Subject: Folding camera quadcopter for next season

Hello,

We sell flying toys to beginners, and our customers keep asking for one that goes in a rucksack. Please design a small foldable quadcopter with a camera that sends live video to a phone. We expect to sell about 200,000 a year.

Folded, with its propellers on, it must fit a carrying case that measures 190 × 160 × 50 mm inside. It has to fold and unfold by hand without tools, and stay open in flight. Ready to fly it should weigh no more than 140 g.

It runs on 3.7 V, like the rest of our range. We want nine minutes of hover from a charge, drawing no more than 16 W. The battery must come out without tools, must not go in the wrong way up, and must charge from an ordinary 5 V USB charger with a micro-B lead.

The owner should be able to set the camera by hand anywhere from straight ahead to straight down, also while the craft stands on a table. Two lights at the front should show which way it points. This version needs no obstacle sensing.

It will be flown indoors, and outdoors in dry, calm weather. Beginners crash, so expect falls from a metre onto carpet or grass. A propeller caught in hair or grass must stop by itself. Broken propellers must be replaceable at home with a small screwdriver. We will sell clip-on propeller guards separately, so please leave somewhere for them to attach.

Regards,
Product manager, flying toys

The designer's answer:

**A wide rotor in a small case**

Two demands pull against each other: 16 W in hover and a 190 × 160 mm case. Hover power falls as the propellers grow, so I size these first. I assume 120 g, which is 30 g or 0.29 N a rotor. On a 123 mm disc the ideal power is 0.95 W a rotor. Blade drag, gears, motors and electronics take the total to an estimated 4.2 A, and 3.7 V × 4.2 A = 15.5 W.

Could a rigid frame do it? Two discs in line within 160 mm, with 6 mm between them, can be 77 mm across. Ideal power goes as one over the diameter, so the same efficiency needs nearly 15.5 × 123/77 = 25 W. The rigid frame is out, and the arms must fold.

I put the hubs 147 mm apart across and 151 mm along, which leaves 24 mm between neighbouring discs. Hinges at the body's flanks would need long arms, and the two arms on one side would meet when folded. With pivots 108 mm apart along the body, and each pod reaching 13.7 mm beyond its rotor axis, an arm must be shorter than 54 − 13.7 = 40.3 mm. So fixed stubs carry the pivots outward, and a 37.5 mm arm turns through 128° toward the waist. Folded, the pods on each side clear each other by 5.7 mm.

Two-bladed propellers can lie parallel over the folded craft. At 45° to the body, neighbouring blades on one side lie 23.4 mm apart, against a blade at most 20 mm wide seen from above.

**Turning that rotor with a small motor**

Each rotor needs about 4 mN m at 5,700 rpm in hover and 5.5 mN m at 7,000 rpm for 45 g of lift. A coreless brushed motor of 8 × 16 mm gives 0.55 mN m an ampere, so direct drive would take over 7 A a rotor. A brushless motor could drive directly, but it brings three leads through every pivot and four three-phase drives. I gear the brushed motor 67:11 instead. At 1.8 A it gives 0.55 × 1.8 × 6.09 = 6.0 mN m before gear losses, against the 5.5 needed. That leaves only 0.5 mN m for losses, so the 45 g has to be measured.

At module 0.3 the shafts stand 11.7 mm apart and the wheel is 20.5 mm across. The tooth force is 5.5/10.05 = 0.55 N, or about 0.55/(2 × 0.3 × 0.25) = 4 MPa at the root, a fraction of what moulded teeth bear: an acetal wheel and a PA6 pinion. The pinion's wear, warm from its motor, is to be tested. The shaft is hardened 420 stainless, ground to 1.48 mm, in two oiled bronze bushes. A ball bearing of 4 mm outside would leave 0.4 mm of wall in the 4.8 mm tube; the 3 mm bush leaves 0.9. Lift passes from the shaft's head through the wheel's hub into the lower bush. An acetal adapter closes the top, with 0.4 mm of end play in all. Two flats on it drive the polypropylene propeller, and one screw from above holds it, so the owner can change it.

**A pivot that holds in flight and gives in a crash**

At each pivot a post of the lower shell and a boss of the upper shell meet inside the arm's hub, and one screw draws them together. The screw clamps post to boss and never the arm, which turns with 0.2 mm of play on the post. Two thrust rings hold it with 0.1 mm of vertical play, so it tilts by about 0.1/9.8 rad, or 0.6°.

The stub's walls are the stops. A tapered leaf moulded into the lower shell drops into a notch in the arm's end at either stop. I estimate that it presses the open arm on its stop with 13 mN m. A harder knock toward the waist folds the arm. The leaf stays bent about 0.55 mm in both positions, a strain of up to 3 × 2.1 × 0.55/(2 × 13.5²) = 1%, so the ABS will relax. As the arm turns, its rim bends the leaf 5.5 − 4.35 = 1.15 mm, or 2% by the same sum. There is no separate spring, and the force left after storage and many folds isn't shown. If the rotors' reaction, up to 5.5 mN m, pushed toward the waist, a slack leaf could let an arm fold in flight and drop the craft on someone. So, with the nose pointing away from the pilot, the front right and rear left rotors turn clockwise seen from above, and the other two anticlockwise, each with a propeller of its own hand. Their reaction presses the arms open. The controller's yaw signs must be set for these directions.

Two 0.7 mm leads from each motor run along the arm, are clipped near the pivot, and go round the post in a trough. Folding winds up at most 4.2 mm × 2.23 rad = 9.4 mm, which a loop in the body supplies. The route stays open until cover and shell close it, so nothing is threaded.

**Battery, boards and camera along the centreline**

Nine minutes at 4.2 A is 0.63 Ah. An 800 mAh pouch cell used to 80% gives 0.64 Ah. It sits in a welded ABS case with 1 mm of height to swell. Its board carries protection, charger, micro-B socket and a blade socket, which meets its plug under the flight board when the battery is pushed home. Two 7 A blades for each pole cover the 8.5 A peak. A rib on the lid runs in a groove of the deck above and meets the belly's edge if the battery is upside down. A thumb tongue in the case's floor latches into the belly.

The 31 × 46 mm flight board lies ahead of the battery. It measures each motor's current and limits it to 2 A, where a blocked motor would draw about 6 A; after 0.3 s jammed it stops all four. A tongue in the roof works the power switch.

The camera and WiFi modules are bought. The camera's case hangs on two moulded pins, each with an O-ring for friction. The pins stand 11.9 mm above the ground and the case's far corner swings about 8.2 mm from them, so it clears the table by 3.7 mm. A white strip across the nose holds two 3 mm lamps. Three blind barrels on nose and shoulders are trim.

**Making and closing it**

At this volume the plastic pieces are injection moulded. The body and arms are ABS, with 1.2 mm walls in the shells and 1.0 mm in the arms, 1 to 1.5° of draft outside and 0.6° on ribs. The shells part at 14.5 mm, so the arms' mouths open at the seam. With a detent notch on each side, one arm fits all four corners. The shaft is headed from wire, knurled, hardened and ground. The boards are etched and assembled, and the barometer's foam is die cut. Motors, bushes, cell, connectors, lamps, O-rings, feet and the 28 equal screws are bought.

Each arm is built first: bushes, motor with pinion, shaft with wheel, adapter, cover, foot. Camera, WiFi module, light strip, flight board and deck go into the lower shell from above, and then the arms go on their posts. The leads are plugged in, the upper shell closes, and eight screws go in from below. Propellers and battery come last. Those eight screws open it again for service.

**Against the brief**

- Case: met. Folded, with the blades parallel, it measures about 173 × 140 × 45 mm, against 190 × 160 × 50 mm. Nothing locks the blades; the owner turns them by hand.
- Folding by hand: met. The leaf's 13 mN m, about doubled over its nose, asks some 0.7 N at the rotor before friction. Staying open: to be tested, above all after months of storage. If a slack leaf lets an arm go, a steel spring must replace it.
- Mass: met. The budget is 114 g; a piece-by-piece estimate reaches 124 g, against 140 g allowed.
- Power and hover time: missed at the estimated mass. At 120 g I get 15.5 W and 9.1 minutes with a new cell. At 124 g it would be about 16.3 W and 8.7 minutes, a miss, so the two shells must lose 124 − 120 = 4 g through thinner walls, which may cost strength in a fall. The first samples go on the scales and then hover with a meter on the cell, because even 120 g leaves only 0.5 W and 0.1 minute in hand, on estimated losses.
- Lift at half charge, still to be measured, should be 4 × 45 = 180 g, or 1.45 to 1.6 times the weight: enough for calm air, little for wind.
- Supply at 3.7 V, micro-B charging and battery keying (1.5 mm of rib, 0.35 mm of room): met. Battery out without tools: met, as a thumb lifts the tongue 1.2 mm and the barb holds by 0.9 mm. Latch feel: to be tested.
- Camera from level to straight down on a table: met. Holding friction: to be tested.
- Lights: met. Live video to a phone: to be tested.
- Propeller change with a screwdriver: met.
- Jammed propeller: to be tested.
- Falls from a metre: to be tested.
- Guards: each pod has four sockets, an end slot and a nub; the fit is to be tested with the guards.
- Dry weather: no sealing against water is asked for. Motors and gears are vented and unsealed, so fluff and grass in the gears are to be tested; if they jam, the vents need a mesh.
- 200,000 a year: suited to moulding; not costed.

**Open points**

The model that follows doesn't have the lighter shells yet, and they hold up its release. It has to be worked out where 4 g, or 11% of the two shells' 37 g, can come off, and whether floor, stubs and pivot posts then still stand a fall from a metre.

design.py (build123d, millimetres) builds the pieces and their assembly, and ends with product, the parts list, where each made piece names the folder of its shop programs. Its other words: bodies: what moves as one, the first standing still; joins: how the copies of a body hold; joints: a tree, each at 0 in the pose drawn; after: joints that move first; holds_by: the pair that keeps a setting, or hand, or load; stops: copies that meet at the end of a range; couples: gears, screws, belts and cables; followers: pushed along until they touch; cables: drawn only; order: each copy with the way it comes from, and how far; show: about six seconds of the product at work; comes_out: pulls right out; limbs: a latch, tab or flap that bends as part of its piece; yearly: how many are made in a year; spec: the ratings, loads, sizes and flows of such a product; turn: leaves its place by turning; drives: what moves each axis; tools: tool points with their payload; balances: it walks, flies, swims or balances. Part 1 of 2:

FILE: design.py
"""Folding camera quadcopter with four geared, brushed rotors. The nose points to -y."""

from functools import cache
from math import acos, atan2, cos, degrees, hypot, pi, radians, sin, tan

from build123d import *


# ---- Mouldings and screws
WALL, THIN = 1.2, 1.0  # shells with their ribs, lids and the camera; arms, gear covers and the battery's tray
DRAFT, RIB_DRAFT = 1.5, 0.6  # textured outer faces; ribs and bosses
TIGHT, SNUG = 0.08, 0.04  # on the diameter: press fits on a knurl or on crush ribs, and plain push fits
SLIP, CEMENT = 0.15, 0.05  # on each side: between mouldings that locate each other, and in a cemented seat
SCREW_D, SCREW_L, HEAD_D, HEAD_H = 1.7, 5, 3.2, 1.4  # TAPPING 1.7x5
PILOT_D, PILOT_L, CLEAR_D, WELL_D = 1.35, 5.5, 2, 3.4  # holes for it
BOSS_D, CUP_D = 3.6, 5.2  # the boss that takes its thread, and the cup that takes its head

# ---- Body
BELLY, CHINE, SEAM, BELT = 5, 9.5, 14.5, 23  # heights
FLOOR = BELLY + WALL
NOSE_Y, PANEL_Y = -73.8, 37.5
# Right half at the seam: x, y, then for the side that begins there the lean above the belt and the tuck under the chine
BODY_PLAN = [(13, NOSE_Y, 0, 1.5), (26, -62.5, 0.62, 1.5), (30, -33.5, 0.45, 3), (22, -21.5, 0.64, 2), (19, PANEL_Y, 0.15, 0.5)]
CROWN_Y, CROWN_Z, CROWN_R, BROW_Y, BROW_R = -18, 34, 330, -46, 63  # the roof: a long arc, and a tighter one from the brow on
BROW_LINE, GROOVE_W, GROOVE_DEEP = [(12.5, -67), (30, -57)], 0.5, 0.25
TAIL_PLAN = [(16.5, 20, 0), (25, 25.8, 2.5), (23.8, 60, 11), (0, 66.2, 40)]  # x, y, corner radius
TAIL_BELT, TAIL_LEAN, TAIL_STEP = 21.4, 47, 0.9  # its roof lies a step under the long one
SADDLE_X, SADDLE_DROP = 12, 0.8  # the tail's roof is lower outside this width
TRAY_W, TRAY_END, TRAY_R, TRAY_DEEP, TRAY_RIBS, TRAY_PITCH = 18, 55, 3.5, 2, 5, 3  # ribbed recess in the tail
LEDGE_W, LEDGE_DEEP = 0.7, 0.4  # the step round it
STUD_AT, STUD_D, STUD_TOP = (16.2, 52.2), 6.6, 26.6  # the two round studs beside it
RIDGE_XS, RIDGE_TOP, RIDGE_FALL = (13.4, 17.4), 25.4, 11  # a ridge runs from each stud to the tail's end
GILL_X, GILL_YS, GILL_W, GILL_Z = 15.8, (23.2, 30.2), 3.6, 24.8
SCOOP_W, SCOOP_Y, SCOOP_Z, SCOOP_TEETH, TOOTH_PITCH = 23, -54.3, 28.9, 11, 1.85
BUTTON_Y, BUTTON_D, NECK_W, NECK_L, SLOT_W = -40, 8.4, 3.8, 7.4, 0.6
PUSHER_Y, PUSHER_D, PUSHER_GAP = -42.3, 2, 0.3  # the post under the button stands clear of the switch
BARREL_D, BARREL_BORE, BARREL_X, BARREL_Y, BARREL_Z = 4.3, 2.4, 30.2, -29, 20.2  # three blind bezels: this version has no obstacle sensor
CHIN_X, CHIN_Z, CHIN_BACK, CHIN_TUCK = 18.4, 17.7, 2, 4.5  # the chin recedes from the seam to the chine, and again to the belly
CHIN_SLITS, SLIT_W = [(12.7, SEAM - 1.3), (18.8, SEAM + 1)], 0.8
STRIP_EDGE, STRIP_T = [(24.7, SEAM), (24.5, 22.2), (21.7, 25.7), (13, 22.6)], 1.4  # x, z round the light strip
LAMP_X, LAMP_Y, LAMP_Z, LAMP_D = 21.3, -63.6, 18.7, 3  # LED 3
BOWL_D, BOWL_Y = 4.1, -65.4  # the reflector round it
BODY_SCREWS = [(22, -52, 22), (17.7, 52, 19.5)]  # x, y and the height at which cup and boss meet
CROSS_Y, CROSS_TOP, CROSS_LOW = -58.8, 12.5, 22.5  # a rib in each shell ties the front stubs together behind the open nose
TAB_W, TABS, VENT_YS = 1.3, [(23, CROSS_Y), (18, -17), (15.5, 10)], (-55, -51, -47, -25, -21, -17)

# ---- Arms: x runs outward from the rotor's axis, heights are above the floor
ROTOR_X, ROTOR_Y, ARM_ANGLE = 73.5, 75.5, 35
REACH, FOLD = 37.5, 128  # pivot to rotor, and the fold
PIVOT_X, PIVOT_Y = ROTOR_X - REACH * cos(radians(ARM_ANGLE)), ROTOR_Y - REACH * sin(radians(ARM_ANGLE))
STUB_PLAN, STUB_LOW, STUB_TOP, STUB_BEVEL = [(-32, 10), (3.3, 8.6), (6.6, 4.9)], 9.9, 21, 1  # about the pivot
# Webs across the stubs' roots, each from end to end; in the upper shell the front ones stop short of the detents
ROOT_WEBS = [((27.1, -54.5), (29.9, -34.2)), ((24.8, 30), (24, 53))]
ROOF_WEBS = [(ROOT_WEBS[0][0], (28.2, -46.6)), ROOT_WEBS[1]]
TIE_W, TIE_Y = 1.4, -53.9  # in the lower shell a rib ties each front stub to the screw cup and the board's post
LINTEL = (-17, -4, -7)  # from x, to x and inner face of the thicker edge over each arm's mouth
BEAM_W, BEAM_LOW, BEAM_TOP, BEAM_BEVEL = 11, 11.3, 17.8, 0.7
POST_D, POST_TOP, RUN = 5.3, 15.5, 0.2  # pivot post and its running play on the diameter
HUB_LOW, HUB_END, HUB_PLAY, MOUTH_PLAY = 13, 3.9, 0.1, 0.3  # the arm's hub turns between a thrust ring of each shell
LOWER_RING, UPPER_RING, RING_ARC = (4.6, 5.6), (3.4, 4.3), (-192, 84)  # radii, and the arc that the detent leaves them
# The motor's leads: a clip in the arm, the trough inside the lower ring, and an eye in the web at the stub's root
MOTOR_LEAD_D, CLIP_FROM, CLIP_TO, EYE_Y, EYE_W, EYE_LOW = 0.7, 3.5, 8, 5.8, 2, 12.2
# The detent: a tapered leaf in each stub, drawn outward (x) and along itself (y) from its nose, and two notches in the arm's end
LEAF_AT, LEAF_L, LEAF_FACE, LEAF_TIP_T, LEAF_ROOT_T, LEAF_LOW, LEAF_TOP = 119, 13.5, 5.75, 1.1, 2.1, 14.7, 19.3
NOSE_R, NOSE_FLAT, NOSE_RAMPS, NOSE_LEAD = 4.35, 0.3, (38, 18), 2  # the steep ramp holds the arm open, the gentle one folded
NOTCH_R, NOTCH_FROM, NOTCH_TO, NOTCH_RAMP, ANCHOR_D = 4.3, 97, 127, 4, 5.4
POD_R, POD_CORNERS = 12.2, [(-16.6, 7.9), (-18.6, 4.8)]
POD_TOP, DOME_R, SPINE_TOP, RAMP_X = 22.6, 65, 23.8, -22
TUBE_D, TUBE_TOP, SPINE_R = 4.8, 27, 0.6
GUARD_NOTCHES, NOTCH_W, NOTCH_Z = [(-6.7, 9.9, 107), (3.9, 10.6, 70)], 2, 17.8  # x, y, heading; sockets of the guards
GUARD_SLOT_W, GUARD_SLOT_H, GUARD_SLOT_Z = 11.4, 1.3, 14.6
NUB_D, NUB_OUT, NUB_Z = 3, 1.5, 7.6
COVER_LOW, LEG_D, FOOT_D, FOOT_H = 6, 7, 6, 1
COVER_VENTS, COVER_VENT_D, COVER_VENT_R = 5, 2.5, 7.5  # the motor's cooling air leaves here
COVER_SCREWS, COVER_TAB_X = [(-21.4, 0), (-14, 5.4)], -9

# ---- Rotor drives
MODULE, PINION_TEETH, GEAR_TEETH, SHIFT, BACKLASH = 0.3, 11, 67, 0.3, 0.1
MOTOR_X = -MODULE * (PINION_TEETH + GEAR_TEETH) / 2
MOTOR_D, MOTOR_L, MOTOR_Z, SPINDLE_D, CAGE_SLOTS, MOTOR_GRIP = 8, 16, 11.6, 1, 6, 2.4
MOTOR_RIBS, SLEEVE_LOW, CAGE_SLOT_W, AIR_R, DUCT_R = 3, 19.5, 1.4, 4.6, 5.7  # the cage's slots run on down the can: four for air, two for the leads
GEAR_Z, GEAR_W, PINION_W, GEAR_HUB_D, GEAR_RIM = 7.9, 2, 3.3, 3.6, 8.5
SHAFT_D, SHAFT_TOP, SHAFT_HEAD_D, SHAFT_HEAD_H = 1.48, 34, 2.4, 0.5
SEAT_D, SEAT_TOP, TIP_D, TIP_LOW = 1.6, 10.6, 1.35, 29.5  # the knurled ends; the upper one passes through the bushes
BUSH_BORE, BUSH_D, BUSH_L, END_PLAY = 1.5, 3, 2.5, 0.2  # the play is at each bush
SPIGOT_D, SPIGOT_FLATS, FLATS_Z, SPIGOT_TOP = 3.6, 3, 37.5, 40.5

# ---- Propellers
COLLAR_D, COLLAR_TOP, STEM_D, STEM_LOW = 4.6, 29.8, 5.6, 30
CAP_L, CAP_W, CAP_LOW, CAP_TOP, CAP_HOLE = 12.6, 8.4, 40.2, 45, 3.8
PROP_R, TIP_R = 61.5, (4.5, 2.2)  # tip corners: leading, trailing
# radius, leading edge y and z, trailing edge y and z, camber, thickness
BLADE = [(2, 3.4, 42.8, -3.2, 41.0, 0.2, 1.5), (8, 5.7, 43.3, -6.3, 39.4, 0.6, 1.4), (14, 7.5, 43.7, -10.0, 37.8, 1.0, 1.3), (20, 8.2, 43.9, -11.8, 37.0, 1.2, 1.2),
         (26, 7.9, 43.9, -11.0, 37.7, 1.1, 1.2), (32, 7.5, 43.9, -9.8, 38.7, 1.0, 1.1), (38, 7.0, 43.8, -8.6, 39.6, 0.9, 1.1), (44, 6.6, 43.7, -7.4, 40.4, 0.8, 1.0),
         (50, 6.1, 43.5, -6.2, 41.1, 0.7, 1.0), (56, 5.7, 43.3, -5.0, 41.7, 0.6, 1.0), (62, 5.2, 43.1, -3.8, 42.1, 0.5, 1.0)]
BLADE_EDGE = 0.7
# The names are as seen from ahead, facing the nose: "left" here is the pilot's right
# side, end, the way it turns seen from above (1 is anticlockwise; the reaction presses each arm open), heading of the blades
ROTORS = {"front left": (-1, -1, -1, 33.5), "front right": (1, -1, 1, -36.5), "rear right": (1, 1, -1, 42), "rear left": (-1, 1, 1, -42)}

# ---- Camera
CAMERA_W, CAMERA_H, CAMERA_R, CAMERA_FRONT, LENS_D = 16, 10, 2, -8.5, 5.4
CAMERA_Y, CAMERA_Z, CAMERA_BACK = -66, 10.5, 1.5
PIN_AHEAD, PIN_UP, PIN_D, TILT = 3, 1.4, 3, 90  # the pins stand high and near the lens, so that it swings 3.7 clear of the ground
TILT_Y, TILT_Z = CAMERA_Y - PIN_AHEAD, CAMERA_Z + PIN_UP
RING_CORD, RING_SQUEEZE, PIN_HEAD_D = 1, 0.2, 3.8  # ORING 3x1 on each pin gives the tilt its friction
RING_SEAT = PIN_D / 2 + RING_CORD - RING_SQUEEZE
BAY_X, BAY_TOP, BAY_BACK = CAMERA_W / 2 + 0.4, CAMERA_Z + CAMERA_H / 2 + 0.05, CAMERA_Y + CAMERA_H / 2

# ---- Battery
PACK_W, PACK_LOW, PACK_TOP, PACK_FRONT, PACK_PLAY = 29.4, FLOOR + 0.1, 18.5, -8.3, 0.25
RAIL_X, RAIL_END, DECK_Z, MOUTH_Y = PACK_W / 2 + PACK_PLAY, 46, PACK_TOP + PACK_PLAY, 59
KEY_X, KEY_H, KEYWAY_W = 12, 1.5, 2  # a rib on the lid runs in a groove of tail and deck; the wrong way up it meets the belly's edge
CELL_W, CELL_L, CELL_H, CELL_Y = 25, 40, 9, 5.9  # pouch cell 902540
CELL_TAB_X, CELL_TAB_Y, CELL_TAB_W, CELL_TAB_T = 7.5, 2.2, 3, 0.2  # its tabs, and the middle of their pads on the battery board
PARTITION_Y = CELL_Y + CELL_L + 0.4  # it shuts the cell's room off from the latch's
LATCH_W, LATCH_ROOT, LATCH_TIP, LATCH_PLAY, LATCH_TRAVEL = 16, 47.5, 60, 0.5, 1.2
BARB_W, BARB_L, BARB_FLAT, BARB_H, WINDOW_L = 11, 7, 4, 1, 13  # the barb is also the ribbed pad by which a thumb frees the battery and draws it back
# Blade battery connector, 4 ways at 2.5 mm: one half under the flight board, the other on the battery board
PLUG_W, PLUG_H, PLUG_L, PLUG_X, PLUG_WAYS, PLUG_PITCH, PLUG_TAILS = 11.5, 5, 6.5, -4.3, 4, 2.5, 5.3
BULKHEAD_Y, MATING_Y = PACK_FRONT - WALL / 2 - 0.04, PACK_FRONT - 0.1
DECK_SCREWS = [(17, BULKHEAD_Y), (16.9, 30)]

# ---- Boards
BOARD_W, BOARD_L, BOARD_T, BOARD_Y, BOARD_Z, BOARD_R, BOARD_HOLE = 31, 46, 0.8, -33, 17, 2, 2.1
BOARD_TOP, PLUG_LOW = BOARD_Z + BOARD_T, BOARD_Z - PLUG_H
BOARD_SCREWS = [(12.7, BOARD_Y + end * 20.2) for end in (-1, 1)]
SWITCH_Y, SWITCH_W, SWITCH_H, PLUNGER_D, PLUNGER_H, SWITCH_TRAVEL = -41.3, 6, 3.5, 3.5, 5, 0.25
MOTOR_SOCKET_X, MOTOR_SOCKET_YS = 12.3, {-1: -37, 1: -20}
LAMP_SOCKET_AT, VIDEO_SOCKET_AT, BAROMETER_AT, AERIAL_AT = (12.5, -46), (6, -53), (5, -13.6), (-8.6, -53.4)
WIFI_W, WIFI_L, WIFI_Y = 20, 30, -36
TAPE_W, TAPE_L, TAPE_T = 16, 14, 1.5
FOAM_W, FOAM_T, FOAM_R, FOAM_SQUEEZE, BAROMETER_H = 5, 2, 1, 0.2, 1
CHARGER_W, CHARGER_L, CHARGER_R, CHARGER_Z = 26.8, 11.8, 1.2, PLUG_LOW - BOARD_T  # the battery board
CHARGER_Y = PACK_FRONT + THIN + 0.2 + CHARGER_L / 2
USB_X, USB_Y, USB_W, USB_L, USB_H, CHARGE_LAMP_AT = 7.4, PACK_FRONT + 0.4, 7.5, 5.6, 2.5, (9, -1)  # USB micro-B socket; it is reached only with the battery out


# ---- Outlines and drafted solids
def slope(angle):
    return tan(radians(angle))


def both_sides(points):
    """The points of a right half, and those of the left half after them."""
    return [*points, *((-p[0], *p[1:]) for p in reversed(points) if p[0])]


def inset(points, by):
    """An anticlockwise polygon with its sides moved inward, all by one distance or each by its own."""
    corners = [Vector(*p[:2]) for p in points]
    lines = []
    for k, (a, b) in enumerate(zip(corners, corners[1:] + corners[:1])):
        inward = Vector(a.Y - b.Y, b.X - a.X).normalized()
        lines.append((inward.X, inward.Y, inward.dot(a) + (by[k] if isinstance(by, list) else by)))
    return [((e * d - b * f) / (a * d - b * c), (a * f - e * c) / (a * d - b * c)) for (a, b, e), (c, d, f) in zip(lines[-1:] + lines, lines)]


def faceted(*levels):
    """The flat-sided solid through polygons, each given as (height, points)."""
    rings = [[Vector(x, y, z) for x, y in points] for z, points in levels]
    sides = [(low[k - 1], low[k], high[k], high[k - 1]) for low, high in zip(rings, rings[1:]) for k in range(len(low))]
    return Solid(Shell([Face(Wire.make_polygon(corners)) for corners in (rings[0], *sides, rings[-1])])).fix().clean()


def outline(points):
    """A sketch from corners (x, y) or (x, y, radius)."""
    with BuildSketch() as sketch:
        Polygon(*[p[:2] for p in points], align=None)
        for x, y, radius in (p for p in points if len(p) > 2 and p[2]):
            fillet(sketch.vertices().sort_by_distance((x, y, 0))[0], radius)
    return sketch.sketch


def oblong(x0, x1, y0, y1, radius=0):
    (x0, x1), (y0, y1) = sorted((x0, x1)), sorted((y0, y1))
    return outline([(x0, y0, radius), (x1, y0, radius), (x1, y1, radius), (x0, y1, radius)])


def drafted(sketch, root, tip, angle=RIB_DRAFT):
    """The sketch, standing or hanging at the height root and narrowing toward the height tip."""
    with BuildPart() as solid:
        extrude(sketch.moved(Pos(0, 0, root)), abs(tip - root), dir=(0, 0, tip - root))
        if angle:
            draft(solid.faces().filter_by(lambda face: abs(face.normal_at().Z) < 0.5), Plane((0, 0, root), z_dir=(0, 0, tip - root)), angle)
    return solid.part


def peg(x, y, root, tip, d, angle=RIB_DRAFT):
    """A round boss or core pin that is d across at its tip."""
    wide, long = d / 2 + abs(tip - root) * slope(angle), abs(tip - root)
    at = Plane((x, y, root), x_dir=(0.6, 0.8, 0), z_dir=(0, 0, tip - root))
    return Solid.make_cone(wide, d / 2, long, at) if angle else Solid.make_cylinder(d / 2, long, at)


def hole(x, y, z0, z1, d):
    return peg(x, y, z0, z1, d, 0)


def pilot(x, y, z, way, deep=PILOT_L):
    """The hole in which a screw cuts its thread; it runs up (1) or down (-1) from z."""
    return peg(x, y, z, z + way * deep, PILOT_D - deep * slope(RIB_DRAFT))


def brick(x0, x1, y0, y1, z0, z1):
    return Solid.make_box(abs(x1 - x0), abs(y1 - y0), abs(z1 - z0), Plane((min(x0, x1), min(y0, y1), min(z0, z1))))


def rib(x0, x1, y0, y1, root, tip):
    """A drafted wall with these sizes at its free edge."""
    (x0, x1), (y0, y1) = sorted((x0, x1)), sorted((y0, y1))
    corners = [(x0, y0), (x1, y0), (x1, y1), (x0, y1)]
    return faceted((root, inset(corners, -abs(tip - root) * slope(RIB_DRAFT))), (tip, corners))


def web(a, b, root, tip):
    """A drafted wall on the inner side of the line from a to b."""
    return drafted(outline([(a[0] + 0.3, a[1]), (b[0] + 0.3, b[1]), (b[0] - WALL, b[1]), (a[0] - WALL, a[1])]), root, tip)


def rod(start, way, length, d):
    return Solid.make_cylinder(d / 2, length, Plane(start, z_dir=way))


def sector(inner, outer, start, end):
    """Part of a ring, between two angles."""
    with BuildSketch() as sketch:
        with BuildLine():
            low = CenterArc((0, 0), inner, start, end - start)
            high = CenterArc((0, 0), outer, start, end - start)
            Line(low @ 0, high @ 0)
            Line(low @ 1, high @ 1)
        make_face()
    return sketch.sketch


def clipped(shapes, by):
    with BuildPart() as kept:
        add(shapes)
        add(by, mode=Mode.INTERSECT)
    return kept.part


def without(shapes, by):
    with BuildPart() as kept:
        add(shapes)
        add(by, mode=Mode.SUBTRACT)
    return kept.part


def pair(shape):
    return [shape, shape.mirror(Plane.YZ)]


def pairs(shapes):
    return [one for shape in shapes for one in pair(shape)]


def at_pivots(shape):
    """A feature of the rear right stub, drawn about its pivot, in all four stubs."""
    rear = shape.moved(Location((PIVOT_X, PIVOT_Y, 0), ARM_ANGLE))
    return pair(rear) + pair(rear.mirror(Plane.XZ))


def polar(radius, angle):
    return radius * cos(radians(angle)), radius * sin(radians(angle))


# ---- The body's form. Each function gives the skin at depth 0, and the room inside at the depth of the wall.
BODY = both_sides(BODY_PLAN)
LEANS, TUCKS = ([p[k] for p in BODY_PLAN + BODY_PLAN[-2::-1]] + [front] for k, front in ((2, 0), (3, CHIN_TUCK)))
STUB = [(x, -y) for x, y in STUB_PLAN] + STUB_PLAN[::-1]


CROWN = Vector(CROWN_Y, CROWN_Z - CROWN_R)


def under_roof(depth):
    turn = degrees(acos((BROW_Y - CROWN_Y) / CROWN_R))
    with BuildPart() as space:
        with BuildSketch(Plane.YZ):
            with BuildLine():
                back = CenterArc(CROWN, CROWN_R - depth, 75, turn - 75)
                front = CenterArc(CROWN + Vector(polar(CROWN_R - BROW_R, turn)), BROW_R - depth, turn, 130 - turn)
                Polyline(front @ 1, ((front @ 1).X, 0), ((back @ 0).X, 0), back @ 0)
            make_face()
        extrude(amount=40, both=True)
    return space.part


def under_saddle(depth):
    top = CROWN_R - TAIL_STEP - depth
    with BuildPart() as space:
        with BuildSketch(Plane.XZ.offset(-CROWN.X).shift_origin((0, CROWN.X, CROWN.Y))):
            Polygon(*both_sides([(40, CROWN_R - 30), (40, top - SADDLE_DROP), (SADDLE_X + 2, top - SADDLE_DROP), (SADDLE_X, top)]), align=None)
        revolve(axis=Axis((0, CROWN.X, CROWN.Y), (-1, 0, 0)), revolution_arc=18)
    return space.part


def tail_outline(depth, corners=TAIL_PLAN):
    corners = both_sides(corners)
    return outline([(x, y, p[2] and p[2] - depth) for (x, y), p in zip(inset(corners, depth), corners)])


def upright(depth, z):
    """How far the drafted side stands inside the plan at this height."""
    return depth + abs(z - SEAM) * slope(DRAFT)


@cache
def canopy(depth):
    """Nose, shoulders and waist above the seam: upright to the belt, then leaning in to the roof."""
    belt, top = BELT - 0.3 * depth, CROWN_Z + 0.5
    with BuildPart() as form:
        add(faceted((SEAM, inset(BODY, depth)), (belt, inset(BODY, upright(depth, belt))),
                    (top, inset(BODY, [upright(depth, belt) + (top - belt) * (lean or slope(DRAFT)) for lean in LEANS]))))
        add(under_roof(depth), mode=Mode.INTERSECT)
        if not depth:
            crest = [e for e in form.edges() if e.geom_type == GeomType.ELLIPSE and all(v.Y > BROW_LINE[0][1] - 1 for v in e.vertices())]
            fillet(crest, WALL)
    return form.part


@cache
def tail_top(depth):
    """The tail block above the seam, with its bevelled flanks and raised saddle."""
    (x0, y0, _), (x1, y1, _) = TAIL_PLAN[1:3]
    flanks = [(x0 + (x0 - x1) * y0 / (y1 - y0), 0, 0), *TAIL_PLAN[2:]]
    grown = depth / cos(radians(TAIL_LEAN)) - (TAIL_BELT - SEAM + 1) * slope(TAIL_LEAN)
    with BuildPart() as form:
        add(drafted(tail_outline(depth), SEAM, CROWN_Z - 3, DRAFT))
        add(drafted(tail_outline(grown, flanks), SEAM - 1, CROWN_Z - 3.7 - depth, TAIL_LEAN), mode=Mode.INTERSECT)
        add(under_saddle(depth), mode=Mode.INTERSECT)
    return form.part


def stub_half(depth, end, bevel):
    """One stub from the seam up or down to the height end."""
    way = 1 if end > SEAM else -1
    knee, end = end - way * (bevel + 0.45 * depth), end - way * depth
    side = upright(depth, knee)
    return faceted((SEAM, inset(STUB, depth)), (knee, inset(STUB, side)), (end, inset(STUB, side + abs(end - knee))))


def hollows(depth):
    """The scoop in the nose, the recess in the tail and the gills, as they are taken out of the roof."""
    scoop = oblong(-SCOOP_W / 2 + 0.6 - depth, SCOOP_W / 2 - 0.6 + depth, BROW_LINE[0][1] + 1, SCOOP_Y - 0.8 + depth, 1 + depth)
    tray = oblong(-TRAY_W / 2 - depth, TRAY_W / 2 + depth, PANEL_Y - 8, TRAY_END + depth, TRAY_R + depth)
    floor, rise = SCOOP_Z - 1.25 * depth, 10 * slope(ARM_ANGLE)
    gills = [[(GILL_X, y), (GILL_X + 10, y + rise), (GILL_X + 10, y + rise + GILL_W), (GILL_X, y + GILL_W)] for y in GILL_YS]
    with BuildPart() as recess:
        add(drafted(tray, CROWN_Z, BELT - 4, DRAFT))
        add([under_roof(TAIL_STEP + TRAY_DEEP + depth), brick(-20, 20, 0, PANEL_Y + 0.1 - depth, 0, 40)], mode=Mode.SUBTRACT)
    notches = [faceted((GILL_Z - depth, inset(gill, -depth)), (CROWN_Z, inset(gill, -depth - 0.5))) for gill in gills]
    scoop = drafted(offset(scoop, 1.5, mode=Mode.PRIVATE), floor + 1.5 / slope(18), floor, 18)
    return [scoop, recess.part, *pairs(notches)]


@cache
def upper_form(depth):
    with BuildPart() as form:
        add([canopy(depth), tail_top(depth), *at_pivots(stub_half(depth, STUB_TOP, STUB_BEVEL))])
        add(hollows(depth), mode=Mode.SUBTRACT)
    return form.part


@cache
def lower_form(depth):
    chine, high = CHINE + 0.3 * depth, CHINE - BELLY
    backs = [0] * (len(BODY) - 1) + [CHIN_BACK]
    with BuildPart() as form:
        add(faceted((BELLY + depth, inset(BODY, [upright(0, CHINE) + back + tuck + depth * (hypot(tuck, high) - tuck) / high for back, tuck in zip(backs, TUCKS)])),
                    (chine, inset(BODY, [upright(depth, chine) + back for back in backs])), (SEAM, inset(BODY, depth))))
        add([drafted(tail_outline(depth), SEAM, BELLY + depth, DRAFT), *at_pivots(stub_half(depth, STUB_LOW, 0.1))])
    return form.part


# ---- The arm's form
def pod_outline(depth):
    corner = Vector(POD_CORNERS[0])
    touch = degrees(atan2(corner.Y, corner.X) - acos(POD_R / corner.length))
    with BuildSketch() as sketch:
        with BuildLine():
            round_end = CenterArc((0, 0), POD_R, -touch, 2 * touch)
            Polyline(round_end @ 1, *POD_CORNERS, *[(x, -y) for x, y in POD_CORNERS[::-1]], round_end @ 0)
        make_face()
        if depth:
            offset(amount=-depth, kind=Kind.INTERSECTION)
    return sketch.sketch


def spine_outline(depth):
    """Round the motor and the shaft's tube, and straight between them; the room under it ends inside these two."""
    big, small = MOTOR_D / 2 + 1.9 - depth, TUBE_D / 2 + 1.8 - depth
    if depth:
        return outline([(MOTOR_X + 1, 0.3 - big), (-0.3, 1 - small), (-0.3, small - 1), (MOTOR_X + 1, big - 0.3)])
    touch = degrees(acos((big - small) / -MOTOR_X))
    with BuildSketch() as sketch:
        with BuildLine():
            outer = CenterArc((0, 0), small, -touch, 2 * touch)
            inner = CenterArc((MOTOR_X, 0), big, touch, 360 - 2 * touch)
            Line(outer @ 1, inner @ 0)
            Line(inner @ 1, outer @ 0)
        make_face()
    return sketch.sketch


@cache
def arm_form(depth):
    with BuildPart() as pod:
        add(drafted(pod_outline(depth), BEAM_LOW, SPINE_TOP, DRAFT))
        with Locations(Location((-3, 0, POD_TOP - DOME_R), (90, 0, 0))):
            Sphere(DOME_R - depth, mode=Mode.INTERSECT)
        if not depth:
            fillet(pod.faces().filter_by(GeomType.SPHERE).edges(), 0.8)
    with BuildPart() as form:
        with BuildSketch(Plane.XY.offset(BEAM_LOW)):
            with Locations(((MOTOR_X - REACH) / 2, 0)):
                SlotCenterToCenter(REACH + MOTOR_X, BEAM_W - 2 * depth)
        extrude(amount=SPINE_TOP - BEAM_LOW, taper=1)
        with BuildSketch(Plane.XZ):
            with BuildLine():
                top, crest = BEAM_TOP - depth, POD_TOP - 1.5 - depth
                ramp = JernArc((RAMP_X, top), (1, 0), 3 + depth, 50)
                rise = PolarLine(ramp @ 1, (crest - (ramp @ 1).Y) / sin(radians(50)), 50)
                Polyline(rise @ 1, (MOTOR_X, crest), (MOTOR_X, 0), (-2 * REACH, 0), (-2 * REACH, top), ramp @ 0)
            make_face()
        extrude(amount=BEAM_W, both=True, mode=Mode.INTERSECT)
        spine = drafted(spine_outline(depth), POD_TOP - 3.5, SPINE_TOP - depth, 10)
        if not depth:
            chamfer([e for e in form.edges() if all(v.Z > BEAM_TOP - 0.1 for v in e.vertices()) and e.center().Z < crest - 0.1 and e.center().X < RAMP_X + 5
                     and (abs(e.center().Y) > 1 or e.center().X < -REACH)], BEAM_BEVEL)
            spine = spine.fillet(SPINE_R, spine.edges().group_by(Axis.Z)[-1])
        add([pod.part, spine])
    return form.part


# ---- The propeller's form
def camber_line(row, shares, lift=0):
    """Points across a blade from its trailing edge (0) to its leading edge (1), in its middle or on its upper (1) or lower (-1) face."""
    radius, y1, z1, y0, z0, camber, thick = row
    bow = lambda s: 4 * s * (1 - s)
    return [Vector(radius, y0 + (y1 - y0) * s, z0 + (z1 - z0) * s + camber * bow(s) + lift * (BLADE_EDGE + (thick - BLADE_EDGE) * bow(s)) / 2) for s in shares]


def blade_section(row):
    upper, lower = (camber_line(row, (0, 0.5, 1), lift) for lift in (1, -1))
    return Face(Wire([Edge.make_three_point_arc(*upper), Edge.make_line(upper[2], lower[2]), Edge.make_three_point_arc(*lower[::-1]), Edge.make_line(lower[0], upper[0])]))


@cache
def blade():
    _, lead, _, trail, *_ = BLADE[-1]
    with BuildPart() as form:
        loft([blade_section(row) for row in BLADE])
        tip = outline([(0, -15), (PROP_R - 12, -15), (PROP_R - 6, trail - 1.8), (PROP_R, trail + 0.3, TIP_R[1]), (PROP_R, lead - 0.1, TIP_R[0]), (PROP_R - 8, lead + 1.3), (0, 15)])
        extrude(tip, CAP_TOP + 1, dir=(0, 0, 1), mode=Mode.INTERSECT)
    return form.part


# ---- Openings that the shells share
def arm_mouth(upper):
    """The way for the arm through a stub. Its two ends are the stops, open and folded."""
    half = BEAM_W / 2 + (0.02 if upper else 0.08)
    far = Vector(polar(half, 270 - FOLD))
    end = far + Vector(polar(19, -FOLD))
    plan = outline([(0, half), (far.X, far.Y), (end.X, end.Y), (13, end.Y), (13, half)])
    return drafted(plan, BEAM_LOW, BEAM_TOP + MOUTH_PLAY, 1) if upper else drafted(plan, SEAM + 0.5, STUB_LOW + WALL, 1)


def pack_mouth(root, tip):
    return rib(-RAIL_X, RAIL_X, MOUTH_Y, 80, root, tip)


def keyway(y0, y1):
    """The groove for the rib on the battery's lid."""
    return rib(KEY_X - KEYWAY_W / 2, KEY_X + KEYWAY_W / 2, y0, y1, DECK_Z - 1, DECK_Z + KEY_H)


def thrust_ring(radii, root, face):
    return drafted(sector(*radii, *RING_ARC), root, face)


def seen_from_ahead(points, back):
    """All that lies ahead of y = back inside an outline of (x, z)."""
    with BuildPart() as space:
        with BuildSketch(Plane.XZ.offset(-back)):
            Polygon(*points, align=None)
        extrude(amount=20, dir=(0, -1, 0))
    return space.part


def strip_window():
    return seen_from_ahead(both_sides([(STRIP_EDGE[0][0], SEAM - 0.5), *STRIP_EDGE[1:]]), -61.5)


def half_barrels(way):
    """The side bezels, of which each shell has one half, and their blind bores."""
    side = brick(0, 40, -40, -20, SEAM, SEAM + way * BARREL_D)
    barrel = clipped(rod((BARREL_X, BARREL_Y, SEAM), (-1, 0, 0), 6, BARREL_D), side)
    return pair(barrel), pair(rod((BARREL_X - 1.1, BARREL_Y, SEAM), (1, 0, 0), 2, BARREL_BORE))


def button_slot():
    with BuildSketch() as slot:
        with Locations((0, BUTTON_Y)):
            Circle(BUTTON_D / 2 + SLOT_W)
            Rectangle(NECK_W + 2 * SLOT_W, NECK_L, align=(Align.CENTER, Align.MIN))
            Circle(BUTTON_D / 2, mode=Mode.SUBTRACT)
            Rectangle(NECK_W, NECK_L + 1, align=(Align.CENTER, Align.MIN), mode=Mode.SUBTRACT)
    return slot.sketch.moved(Pos(0, 0, CROWN_Z - 3))


def tail_ridge():
    with BuildPart() as ridge:
        with BuildSketch(Plane.XZ.offset(-STUD_AT[1])):
            Polygon((RIDGE_XS[0] - 2, RIDGE_TOP - 3), (RIDGE_XS[1] + 2, RIDGE_TOP - 3), (RIDGE_XS[1] - 0.5, RIDGE_TOP), (RIDGE_XS[0] + 0.5, RIDGE_TOP), align=None)
        extrude(amount=12, dir=(0, 1, -slope(RIDGE_FALL)))
        add(drafted(tail_outline(0.4), TAIL_BELT - 1, CROWN_Z - 7, 10), mode=Mode.INTERSECT)
    return ridge.part


def roof_details():
    """What stands on the roof: the teeth in the scoop, the ribs in the tail's recess, and the two studs with their ridges."""
    with BuildPart() as teeth:
        with BuildSketch(*[Plane.YZ.offset((k - SCOOP_TEETH // 2) * TOOTH_PITCH) for k in range(SCOOP_TEETH)]):
            Polygon((SCOOP_Y - 3, SCOOP_Z - 0.3), (SCOOP_Y + 0.2, SCOOP_Z - 0.3), (SCOOP_Y + 0.2, SCOOP_Z + 2.2), (SCOOP_Y - 0.8, SCOOP_Z + 2), (SCOOP_Y - 3, SCOOP_Z + 0.3), align=None)
        extrude(amount=TOOTH_PITCH / 4, both=True)
    with BuildPart() as ribs:
        with Locations((0, (PANEL_Y + TRAY_END) / 2, BELT)):
            with GridLocations(TRAY_PITCH, 1, TRAY_RIBS, 1):
                Box(THIN, TRAY_END - PANEL_Y + 0.6, 20)
        add(under_roof(TAIL_STEP + LEDGE_DEEP + 0.1), mode=Mode.INTERSECT)
        add(under_roof(TAIL_STEP + TRAY_DEEP + 0.3), mode=Mode.SUBTRACT)
    with BuildPart() as stud:
        with BuildSketch(Plane.XZ):
            with BuildLine():
                rim = Polyline((2.2, STUD_TOP - 0.4), (2.3, STUD_TOP), (2.9, STUD_TOP), (STUD_D / 2 + 0.1, BELT), (0, BELT), (0, STUD_TOP))
                RadiusArc(rim @ 1, rim @ 0, 6.3)
            make_face()
        revolve()
    return [teeth.part, ribs.part], pairs([stud.part.moved(Pos(*STUD_AT)), tail_ridge()])


def roof_grooves():
    """The line across the brow, the ring and bar in the button, and the step round the tail's recess."""
    line = [(-x, y) for x, y in BROW_LINE[::-1]] + BROW_LINE
    with BuildPart() as grooves:
        with BuildSketch(Plane.XY.offset(SEAM)):
            Polygon(*line, *[(x, y + GROOVE_W) for x, y in line[::-1]], align=None)
            with Locations((0, BUTTON_Y)):
                add(sector(2.1, 2.1 + GROOVE_W, 130, 410))
            with Locations((0, BUTTON_Y + 1.5)):
                SlotOverall(3.8, 2 * GROOVE_W, rotation=90)
        extrude(amount=CROWN_Z)
        add(canopy(GROOVE_DEEP), mode=Mode.SUBTRACT)
    step = oblong(-TRAY_W / 2 - LEDGE_W, TRAY_W / 2 + LEDGE_W, PANEL_Y - 8, TRAY_END + LEDGE_W, TRAY_R + LEDGE_W)
    return [grooves.part, without(drafted(step, CROWN_Z, BELT - 4, DRAFT), [under_roof(TAIL_STEP + LEDGE_DEEP), brick(-20, 20, 0, PANEL_Y + 0.1, 0, 40)])]


def body_pilots():
    return pairs(pilot(x, y, z, 1, SCREW_L - 0.3) for x, y, z in BODY_SCREWS)


@cache
def make_upper_shell():
    barrels, bores = half_barrels(1)
    ribs, studs = roof_details()
    roof, stub_roof = CROWN_Z - 0.6, STUB_TOP - WALL
    with BuildPart() as shell:
        add([upper_form(0), *barrels, *studs])
        add([upper_form(WALL), *roof_grooves(), *bores], mode=Mode.SUBTRACT)
        add([*at_pivots(arm_mouth(True)), strip_window(), pack_mouth(SEAM - 1, DECK_Z), keyway(MOUTH_Y, 80)], mode=Mode.SUBTRACT)
        extrude(button_slot(), 4, dir=(0, 0, 1), mode=Mode.SUBTRACT)
        add(ribs)
        # Screw bosses, the cross rib, the keepers of the camera's pins, ribs behind the light strip, the button's post
        add(clipped([*pairs(peg(x, y, roof, z, BOSS_D) for x, y, z in BODY_SCREWS), rib(-30, 30, CROSS_Y - WALL, CROSS_Y, roof, CROSS_LOW),
                     *pair(rib(BAY_X + 0.15, BAY_X + 0.15 + WALL, TILT_Y - 1.25, TILT_Y + 1.25, roof, TILT_Z + RING_SEAT)),
                     *pair(rib(5.5, 5.5 + WALL, NOSE_Y + STRIP_T + 0.4, NOSE_Y + 4, roof, BARREL_Z))], brick(-30, 30, -80, -60, 0, SEAM) + upper_form(WALL / 2)))
        add(clipped(peg(0, PUSHER_Y, roof, BOARD_TOP + PLUNGER_H + PUSHER_GAP, PUSHER_D), under_roof(WALL / 2)))
        # In each stub the webs across its root, the lintel, the pivot's boss and the thrust ring
        add(clipped([*pairs(web(a, b, BELT, SEAM + 0.1) for a, b in ROOF_WEBS), *at_pivots(rib(*LINTEL, -11, stub_roof + 0.4, BEAM_TOP + MOUTH_PLAY))], upper_form(WALL / 2)))
        add([*at_pivots(peg(0, 0, stub_roof + 0.4, POST_TOP, BOSS_D)), *at_pivots(thrust_ring(UPPER_RING, stub_roof + 0.4, BEAM_TOP + HUB_PLAY))])
        add([*at_pivots(pilot(0, 0, POST_TOP, 1, stub_roof - POST_TOP + 0.1)), *body_pilots()], mode=Mode.SUBTRACT)
    return shell.part


def nose_band(near, far, reach, z0, z1):
    """A wall that follows the nose between two depths, out to x = reach on each side."""
    rings = [faceted((z0, inset(BODY, depth + (z0 - SEAM) * slope(DRAFT))), (z1, inset(BODY, depth + (z1 - SEAM) * slope(DRAFT)))) for depth in (near, far)]
    return clipped(without(*rings), brick(-reach, reach, -80, -60, z0, z1))


def camera_bay():
    return rib(-BAY_X, BAY_X, -80, BAY_BACK, BELLY - 1, BAY_TOP)


def chin_slits():
    return pairs(rib(x - SLIT_W / 2, x + SLIT_W / 2, -80, -64.5, BELLY - 1, top) for x, top in CHIN_SLITS)


def pin_seats():
    """Open at the top; they squeeze the rings on the camera's pins."""
    with BuildPart() as seats:
        with BuildSketch(Plane.YZ.shift_origin((0, TILT_Y, TILT_Z))):
            Circle(RING_SEAT)
            Polygon((-RING_SEAT, 0), (RING_SEAT, 0), (RING_SEAT + 0.4, 7), (-RING_SEAT - 0.4, 7), align=None)
        extrude(amount=BAY_X + 2, both=True)
    return seats.part


def screw_wells(x, y, under, seat):
    """The well for a screw's head, up to its seat, and the hole through the cup's floor."""
    return [peg(x, y, under - 1, seat, WELL_D), hole(x, y, seat, seat + WALL, CLEAR_D)]


LEAF_BACK = [(LEAF_FACE + 0.1, -NOSE_LEAD), (LEAF_FACE + LEAF_TIP_T, NOSE_FLAT), (LEAF_FACE + LEAF_ROOT_T, LEAF_L), (LEAF_FACE, LEAF_L)]
LEAF_NOSE = [(LEAF_FACE, NOSE_FLAT / 2 + (LEAF_FACE - NOSE_R) / slope(NOSE_RAMPS[0])), (NOSE_R, NOSE_FLAT / 2), (NOSE_R, -NOSE_FLAT / 2),
             (NOSE_R + (NOSE_LEAD - NOSE_FLAT / 2) * slope(NOSE_RAMPS[1]), -NOSE_LEAD)]
ANCHOR = (LEAF_FACE + LEAF_ROOT_T / 2, LEAF_L + ANCHOR_D / 2)


def at_leaves(shape):
    return at_pivots(shape.moved(Rot(0, 0, LEAF_AT)))


def leaf_windows():
    """The mould reaches the underside of each leaf through the stub's floor."""
    return at_leaves(drafted(outline(inset([*LEAF_BACK, (NOSE_R, 1.5), (NOSE_R, -NOSE_LEAD)], -0.4)), STUB_LOW - 0.1, LEAF_LOW, 1))


def leaf():
    """It is drawn free: the arm's notch lifts it 0.55 at each stop, which gives 2.6 N after the post's play. A slope on its nose lets the arm in from above."""
    with BuildPart() as spring:
        add(drafted(outline([*LEAF_BACK[:3], (LEAF_FACE + LEAF_ROOT_T, LEAF_L + 1), (LEAF_FACE, LEAF_L + 1), *LEAF_NOSE]), LEAF_LOW, LEAF_TOP))
        with BuildSketch(Plane.XZ):
            Polygon((NOSE_R - 0.1, BEAM_TOP - 0.5), (NOSE_R + 1, LEAF_TOP + 0.1), (NOSE_R - 0.1, LEAF_TOP + 0.1), align=None)
        extrude(amount=NOSE_LEAD + 1, both=True, mode=Mode.SUBTRACT)
    return spring.part


def lead_eyes():
    """Notches in the lower shell's webs, which the upper shell's webs close."""
    return at_pivots(rib(-25, -10, EYE_Y - EYE_W / 2, EYE_Y + EYE_W / 2, SEAM, EYE_LOW))

@cache
def make_lower_shell():
    barrels, bores = half_barrels(-1)
    floor, stub_floor = FLOOR - 0.4, STUB_LOW + WALL
    tabs = pairs(rib(x, 30, y, y + TAB_W, floor, SEAM + 1.6) for x, y in TABS)
    inside = lower_form(WALL / 2) + brick(-19.6, 19.6, -72, 60, SEAM, BELT)
    with BuildPart() as shell:
        add([lower_form(0), *barrels])
        add([lower_form(WALL), *bores, *at_pivots(arm_mouth(False)), pack_mouth(SEAM + 1, FLOOR)], mode=Mode.SUBTRACT)
        add(without(nose_band(0, WALL + 0.1, CHIN_X, SEAM, CHIN_Z), faceted((SEAM, inset(BODY, WALL)), (CHIN_Z, inset(BODY, WALL - 0.03)))))
        # Battery rails and bulkhead, posts for deck and board, screw cups, webs and the cross rib
        add(clipped([*pair(rib(RAIL_X + 0.1, RAIL_X + 0.1 + WALL, BULKHEAD_Y - WALL / 2, RAIL_END, floor, DECK_Z)),
                     rib(-RAIL_X - 0.5, RAIL_X + 0.5, BULKHEAD_Y - WALL / 2, BULKHEAD_Y + WALL / 2, floor, DECK_Z),
                     *pairs(peg(x, y, floor, DECK_Z, BOSS_D) for x, y in DECK_SCREWS),
                     *pairs(peg(x, y, floor, BOARD_Z, BOSS_D) for x, y in BOARD_SCREWS)], inside))
        add(pairs(peg(x, y, floor, z, CUP_D + 0.2) for x, y, z in BODY_SCREWS))
        add(clipped([without(pairs(web(a, b, floor, SEAM - 0.1) for a, b in ROOT_WEBS), lead_eyes()), rib(-30, 30, CROSS_Y - 0.05, CROSS_Y + TAB_W + 0.05, floor, CROSS_TOP),
                     *pair(rib(DECK_SCREWS[0][0], 30, BULKHEAD_Y - 1, BULKHEAD_Y + 1, floor, SEAM - 0.1))], lower_form(WALL / 2)))
        add(clipped(pair(rib(BOARD_SCREWS[0][0], ROOT_WEBS[0][0][0], TIE_Y, TIE_Y + TIE_W, floor, SEAM - 0.1)), lower_form(WALL / 2)))
        # Tabs that locate the upper shell, and ribs behind the lamps' flanges and the light strip's
        add(clipped(tabs, lower_form(WALL / 2) + canopy(WALL + SLIP)))
        add(clipped(pair(rib(LAMP_X + 0.7, 30, LAMP_Y + 1.3, LAMP_Y + 1.3 + TAB_W, floor, LAMP_Z + 0.8)), lower_form(WALL / 2) + canopy(STRIP_T + SLIP)))
        add(clipped(pair(rib(15.5, 15.5 + WALL, -80, -66.3, floor, CHIN_Z + 1)), lower_form(WALL / 2) + canopy(STRIP_T + THIN + 0.15)))
        # The camera's bay: two cheeks and a low wall behind
        add(clipped([*pair(rib(BAY_X - 0.2, BAY_X + WALL + 0.15, -80, BAY_BACK + WALL, floor, BAY_TOP)), rib(-BAY_X, BAY_X, BAY_BACK - 0.2, BAY_BACK + WALL, floor, BELLY + 2.6)],
                    lower_form(WALL / 2) + canopy(WALL / 2)))
        add([camera_bay(), pin_seats(), *chin_slits()], mode=Mode.SUBTRACT)
        # The detents' leaves on their hollow anchors
        add(clipped(at_leaves(peg(*ANCHOR, floor, LEAF_TOP, ANCHOR_D)), lower_form(WALL / 2) + brick(-40, 40, -60, 60, SEAM, BELT)))
        add(at_leaves(leaf()))
        add([*leaf_windows(), *at_leaves(peg(*ANCHOR, LEAF_TOP, stub_floor, ANCHOR_D - 3))], mode=Mode.SUBTRACT)
        # Pivot posts, each inside its thrust ring
        add([*at_pivots(peg(0, 0, stub_floor - 0.4, POST_TOP, POST_D)), *at_pivots(thrust_ring(LOWER_RING, stub_floor - 0.4, HUB_LOW))])
        add(at_pivots(without(hole(0, 0, POST_TOP - 0.3, POST_TOP, POST_D + 1), peg(0, 0, POST_TOP - 0.4, POST_TOP, POST_D - 0.6, 45))), mode=Mode.SUBTRACT)
        add([*(one for well in screw_wells(0, 0, STUB_LOW, POST_TOP - WALL) for one in at_pivots(well)),
             *pairs(well for x, y, z in BODY_SCREWS for well in screw_wells(x, y, BELLY, z - WALL)),
             *pairs(pilot(x, y, DECK_Z, -1, 8) for x, y in DECK_SCREWS),
             *pairs(pilot(x, y, BOARD_Z, -1, 8) for x, y in BOARD_SCREWS),
             rib(PLUG_X - PLUG_W / 2 - SLIP, PLUG_X + PLUG_W / 2 + SLIP, BULKHEAD_Y - 1, BULKHEAD_Y + 1, DECK_Z + 1, PLUG_LOW - SLIP)], mode=Mode.SUBTRACT)
        # Vents, and the window for the battery's latch
        with BuildSketch(Plane.XY.offset(BELLY)):
            with Locations(*[(0, y) for y in VENT_YS]):
                SlotOverall(16, 1.5)
            add(oblong(-BARB_W / 2 - 1, BARB_W / 2 + 1, LATCH_TIP + LATCH_PLAY - WINDOW_L, LATCH_TIP + LATCH_PLAY, 1))
        extrude(amount=WALL, mode=Mode.SUBTRACT)
    return shell.part


def lamp_bowls():
    return pair(rod((LAMP_X, BOWL_Y, LAMP_Z), (0, -1, 0), 5, BOWL_D))


@cache
def make_light_strip():
    window = both_sides([(CHIN_X, CHIN_Z), (CHIN_X, SEAM), *STRIP_EDGE])
    ahead = lambda y, length, d: pair(rod((LAMP_X, y, LAMP_Z), (0, -1, 0), length, d))
    with BuildPart() as strip:
        add(nose_band(0, STRIP_T, 26, SEAM, BELT + 4))
        add(seen_from_ahead(inset(window, [SLIP if a[1] > SEAM or b[1] > SEAM else 0.04 for a, b in zip(window, window[1:] + window[:1])]), -61.6), mode=Mode.INTERSECT)
        # A flange behind the chin on each side of the camera, and the lamps' sockets
        add(without(nose_band(STRIP_T, STRIP_T + THIN, CHIN_X + 1.5, BAY_TOP + 0.4, CHIN_Z + 1), brick(-BAY_X, BAY_X, -80, -60, 0, BELT)))
        add(clipped(ahead(LAMP_Y, 8, BOWL_D + 1.9), canopy(STRIP_T / 2)))
        add([*lamp_bowls(), *ahead(LAMP_Y, 8, LAMP_D - SNUG), *ahead(LAMP_Y + 3, 3, LAMP_D + 1), rod((0, NOSE_Y - 1, BARREL_Z), (0, 1, 0), 3, BARREL_BORE + 2 * CEMENT)], mode=Mode.SUBTRACT)
    return strip.part


def make_sensor_bezel():
    """It looks along z, and sits on the strip at z = 0."""
    with BuildPart() as bezel:
        Cylinder(BARREL_D / 2, 1.8, align=(Align.CENTER, Align.CENTER, Align.MIN))
        fillet(bezel.edges().sort_by(Axis.Z)[-1], 0.3)
        Cylinder(BARREL_BORE / 2, 1.4, align=(Align.CENTER, Align.CENTER, Align.MAX))
        chamfer(bezel.edges().sort_by(Axis.Z)[0], 0.3)
        with Locations((0, 0, 1.8)):
            Hole(BARREL_BORE / 2, 1.1)
    return bezel.part


HOOD_Z = BOARD_TOP + BAROMETER_H + FOAM_T - FOAM_SQUEEZE


def hood(wall):
    """The deck's hood over the barometer; without a wall, the pocket that grips the foam."""
    half = (FOAM_W - FOAM_SQUEEZE) / 2 + wall
    return drafted(oblong(-half, half, -half, half, FOAM_R + wall).moved(Pos(*BAROMETER_AT)), DECK_Z, HOOD_Z + wall)


def deck_hollows():
    return [keyway(PACK_FRONT - 0.2, RAIL_END + 1), hood(0)]


def make_battery_deck():
    front, edge = BULKHEAD_Y - 1.8, RAIL_X + 0.1 + WALL
    with BuildPart() as deck:
        with BuildSketch(Plane.XY.offset(DECK_Z)):
            add(oblong(-edge, edge, front, RAIL_END, 1))
            with Locations(*both_sides(DECK_SCREWS)):
                Circle(CUP_D / 2 - 0.3)
            with Locations((0, (front + RAIL_END) / 2 + 1)):
                with GridLocations(11, 10, 2, 5):
                    Circle(3.5, mode=Mode.SUBTRACT)
            with Locations(*both_sides(DECK_SCREWS)):
                Circle(CLEAR_D / 2, mode=Mode.SUBTRACT)
        extrude(amount=WALL)
        add([hood(WALL), rib(KEY_X - KEYWAY_W / 2 - THIN, KEY_X + KEYWAY_W / 2 + THIN, front + 0.1, RAIL_END - 0.1, DECK_Z, DECK_Z + KEY_H + THIN)])
        add(deck_hollows(), mode=Mode.SUBTRACT)
    return deck.part


# ---- Arms
CAGE_TOP = MOTOR_Z + MOTOR_L + THIN


def guard_sockets(wall, low):
    socket = rib(-1 - wall, 3, -NOTCH_W / 2 - wall, NOTCH_W / 2 + wall, SPINE_TOP, low)
    return [socket.moved(Location((x, side * y, 0), side * heading)) for x, y, heading in GUARD_NOTCHES for side in (1, -1)]


def round_motor(shape, angle):
    return shape.moved(Location((MOTOR_X, 0, 0), angle))


CAGE_ANGLES = [360 * (k + 0.5) / CAGE_SLOTS for k in range(CAGE_SLOTS)]


def arm_openings():
    """Open from above: the guards' sockets, the slots in the motor's cage and the detent's notches."""
    cage = [round_motor(rib(2.7, DUCT_R + 0.2, -CAGE_SLOT_W / 2, CAGE_SLOT_W / 2, CAGE_TOP + 1, SPINE_TOP), angle) for angle in CAGE_ANGLES]
    notch = drafted(outline([polar(NOTCH_R, NOTCH_FROM + NOTCH_RAMP), polar(BEAM_W / 2, NOTCH_FROM), polar(BEAM_W / 2 + 1, (NOTCH_FROM + NOTCH_TO) / 2),
                             polar(BEAM_W / 2, NOTCH_TO + 0.5), polar(NOTCH_R, NOTCH_TO - NOTCH_RAMP)]), BEAM_TOP + 0.1, HUB_LOW).moved(Pos(-REACH, 0))
    return [*guard_sockets(0, NOTCH_Z), *cage, notch, notch.mirror(Plane.XZ)]


def arm_grooves():
    """Open from below, so that the motor goes in with its leads and plug on: the ways beside the can, the clip's slot and the step under the hub."""
    half = CAGE_SLOT_W / 2 - 0.1
    beside = [round_motor(rib(3, DUCT_R if abs(angle - 180) < 45 else AIR_R, -half, half, SLEEVE_LOW - 1, SPINE_TOP), angle) for angle in CAGE_ANGLES]
    return [*beside, rib(CLIP_FROM - REACH, CLIP_TO + 1 - REACH, -MOTOR_LEAD_D, MOTOR_LEAD_D, BEAM_LOW, BEAM_TOP - THIN), rib(-2 * REACH, HUB_END - REACH, -BEAM_W, BEAM_W, BEAM_LOW - 1, HUB_LOW)]


def guard_slot(far=POD_R + 1):
    return brick(POD_R - 3, far, -GUARD_SLOT_W / 2, GUARD_SLOT_W / 2, GUARD_SLOT_Z - GUARD_SLOT_H / 2, GUARD_SLOT_Z + GUARD_SLOT_H / 2)


def motor_seat():
    """The cage grips the can's end, and the straight edges of three webs grip its length."""
    top = MOTOR_Z + MOTOR_L
    with BuildPart() as seat:
        add(peg(MOTOR_X, 0, BEAM_LOW, top - MOTOR_GRIP, MOTOR_D + 0.05))
        with BuildSketch(Plane((MOTOR_X, 0, BEAM_LOW))):
            with PolarLocations(MOTOR_D / 2 + 0.3, MOTOR_RIBS, 0):
                Circle(0.4)
        extrude(amount=MOTOR_L, mode=Mode.SUBTRACT)
        add(hole(MOTOR_X, 0, BEAM_LOW, top, MOTOR_D - TIGHT))
    return seat.part


def pivot_bore():
    return [peg(-REACH, 0, BEAM_LOW, POST_TOP + RUN, POST_D + RUN), peg(-REACH, 0, POST_TOP, STUB_TOP, BOSS_D + RUN + 0.1)]


def shaft_bore():
    """Each bush sits against a shoulder, and the gear or the adapter keeps it there."""
    return [hole(0, 0, BEAM_LOW, BEAM_LOW + BUSH_L, BUSH_D - SNUG), peg(0, 0, BEAM_LOW, TUBE_TOP - BUSH_L, 2.1)]


def lead_in(x, y, z, d, way, size=0.3):
    """The chamfer in the mouth of a bore that runs up (1) or down (-1) from z."""
    return Solid.make_cone(d / 2 + size, d / 2 - 0.1, size + 0.1, Plane((x, y, z), z_dir=(0, 0, way)))


@cache
def make_arm():
    spine, deck = SPINE_TOP - THIN + 0.15, BEAM_TOP - THIN / 2
    with BuildPart() as arm:
        add(arm_form(0))
        add(arm_form(THIN), mode=Mode.SUBTRACT)
        # The shaft's tube and the motor's sleeve, each above and below the spine
        add([peg(0, 0, spine, TUBE_TOP, TUBE_D), peg(0, 0, spine, BEAM_LOW, TUBE_D + 0.3),
             peg(MOTOR_X, 0, spine, CAGE_TOP, MOTOR_D + 1.7), peg(MOTOR_X, 0, spine, SLEEVE_LOW, MOTOR_D + 2.2)])
        chamfer(arm.edges().group_by(Axis.Z)[-1], 0.6)
        # The solid hub of the fold with the leads' clip, the cover's bosses and the walls of the guards' sockets
        add(clipped(rib(-REACH - BEAM_W, HUB_END - 0.1 - REACH, -BEAM_W, BEAM_W, deck, BEAM_LOW), arm_form(THIN / 2)))
        add([peg(-REACH, 0, deck, STUB_TOP - WALL - MOUTH_PLAY, BOSS_D + 2.3), rib(-REACH, CLIP_TO - REACH, -MOTOR_LEAD_D - THIN, MOTOR_LEAD_D + THIN, deck, HUB_LOW)])
        add(clipped([*(peg(x, y, spine, BEAM_LOW, BOSS_D) for x, y in COVER_SCREWS), *guard_sockets(THIN, NOTCH_Z - THIN)], arm_form(THIN / 2)))
        # Webs from the tube and the pod's walls hold the bare can right down to the pinion
        add(clipped([round_motor(rib(3, -MOTOR_X - 1.5, -THIN / 2, THIN / 2, spine, MOTOR_Z), 360 * k / MOTOR_RIBS) for k in range(MOTOR_RIBS)], arm_form(THIN / 2)))
        add([motor_seat(), *pivot_bore(), *shaft_bore(), hole(0, 0, TUBE_TOP - BUSH_L, TUBE_TOP, BUSH_D - SNUG), hole(MOTOR_X, 0, CAGE_TOP - THIN, CAGE_TOP, 1),
             *[pilot(x, y, BEAM_LOW, 1) for x, y in COVER_SCREWS]], mode=Mode.SUBTRACT)
        add([lead_in(MOTOR_X, 0, MOTOR_Z, MOTOR_D - TIGHT, 1), lead_in(-REACH, 0, HUB_LOW, POST_D + RUN, 1), lead_in(0, 0, BEAM_LOW, BUSH_D, 1),
             lead_in(0, 0, TUBE_TOP, BUSH_D, -1)], mode=Mode.SUBTRACT)
        add([*arm_openings(), *arm_grooves(), guard_slot()], mode=Mode.SUBTRACT)
    return arm.part


def cover_form(depth):
    with BuildPart() as form:
        add(drafted(pod_outline(depth), BEAM_LOW, COVER_LOW + depth, DRAFT))
        fillet(form.edges().group_by(Axis.Z)[0], 0.7 - 0.3 * depth)
        add(peg(0, 0, COVER_LOW + THIN, FOOT_H + depth, LEG_D - 1.6 * depth, 12))
    return form.part


@cache
def make_gear_cover():
    (x0, y0), (x1, y1) = COVER_SCREWS
    tabs = [rib(COVER_TAB_X, COVER_TAB_X + THIN, side * 7.9, side * 12, COVER_LOW + 0.6, BEAM_LOW + 1.5) for side in (1, -1)]
    with BuildPart() as cover:
        with BuildSketch(Plane.XY.offset(NUB_Z)):
            with BuildLine():
                end = CenterArc((POD_R + NUB_OUT - NUB_D / 2, 0), NUB_D / 2, 0, 90)
                Polyline(end @ 1, (POD_R - 1, NUB_D / 2), (POD_R - 1, 0), end @ 0)
            make_face()
        revolve(axis=Axis((0, 0, NUB_Z), (1, 0, 0)))
        add([cover_form(0), peg(x0, y0, BEAM_LOW, COVER_LOW + 0.8, CUP_D), rib(x0 + 1, POD_CORNERS[1][0] + 0.5, -1.4, 1.4, BEAM_LOW, COVER_LOW + 0.8)])
        add(cover_form(THIN), mode=Mode.SUBTRACT)
        # A cup for the second screw, whose rim also keeps the motor in its sleeve, and two tabs that locate it in the pod
        add(clipped(peg(x1, y1, COVER_LOW + 0.6, BEAM_LOW, CUP_D + 0.2), cover_form(THIN / 2)))
        add(clipped(tabs, cover_form(THIN / 2) + drafted(pod_outline(THIN + SLIP), BEAM_LOW, BEAM_LOW + 2, 5)))
        add([well for x, y in COVER_SCREWS for well in screw_wells(x, y, COVER_LOW, BEAM_LOW - THIN)], mode=Mode.SUBTRACT)
        with BuildSketch(Plane.XY.offset(COVER_LOW)):
            with PolarLocations(COVER_VENT_R, COVER_VENTS, -100, 250):
                Circle(COVER_VENT_D / 2)
        extrude(amount=THIN, mode=Mode.SUBTRACT)
    return cover.part


# ---- Rotor drives
def teeth(count, shift, addendum=1):
    """A wheel with involute teeth of 20 degrees, the first along x."""
    pitch, involute = MODULE * count / 2, lambda a: tan(a) - a
    base, root, tip = pitch * cos(radians(20)), pitch - MODULE * (1.5 - shift), pitch + MODULE * (addendum + shift)
    thick = MODULE * (pi / 2 + 2 * shift * slope(20)) - BACKLASH / 2
    half = lambda r: degrees(thick / 2 / pitch + involute(radians(20)) - involute(acos(min(base / r, 1))))
    radii = (root, (max(root, base) + tip) / 2 - 0.05, tip)
    edges = []
    for k in range(count):
        up, down, after = ([polar(r, 360 * n / count + side * half(r)) for r in radii] for n, side in ((k, -1), (k, 1), (k + 1, -1)))
        edges += [Edge.make_three_point_arc(*up), Edge.make_line(up[2], down[2]), Edge.make_three_point_arc(*down[::-1]), Edge.make_line(down[0], after[0])]
    return Face(Wire(edges))


GEAR_LOW, GEAR_HIGH = GEAR_Z - 0.3, BEAM_LOW - END_PLAY
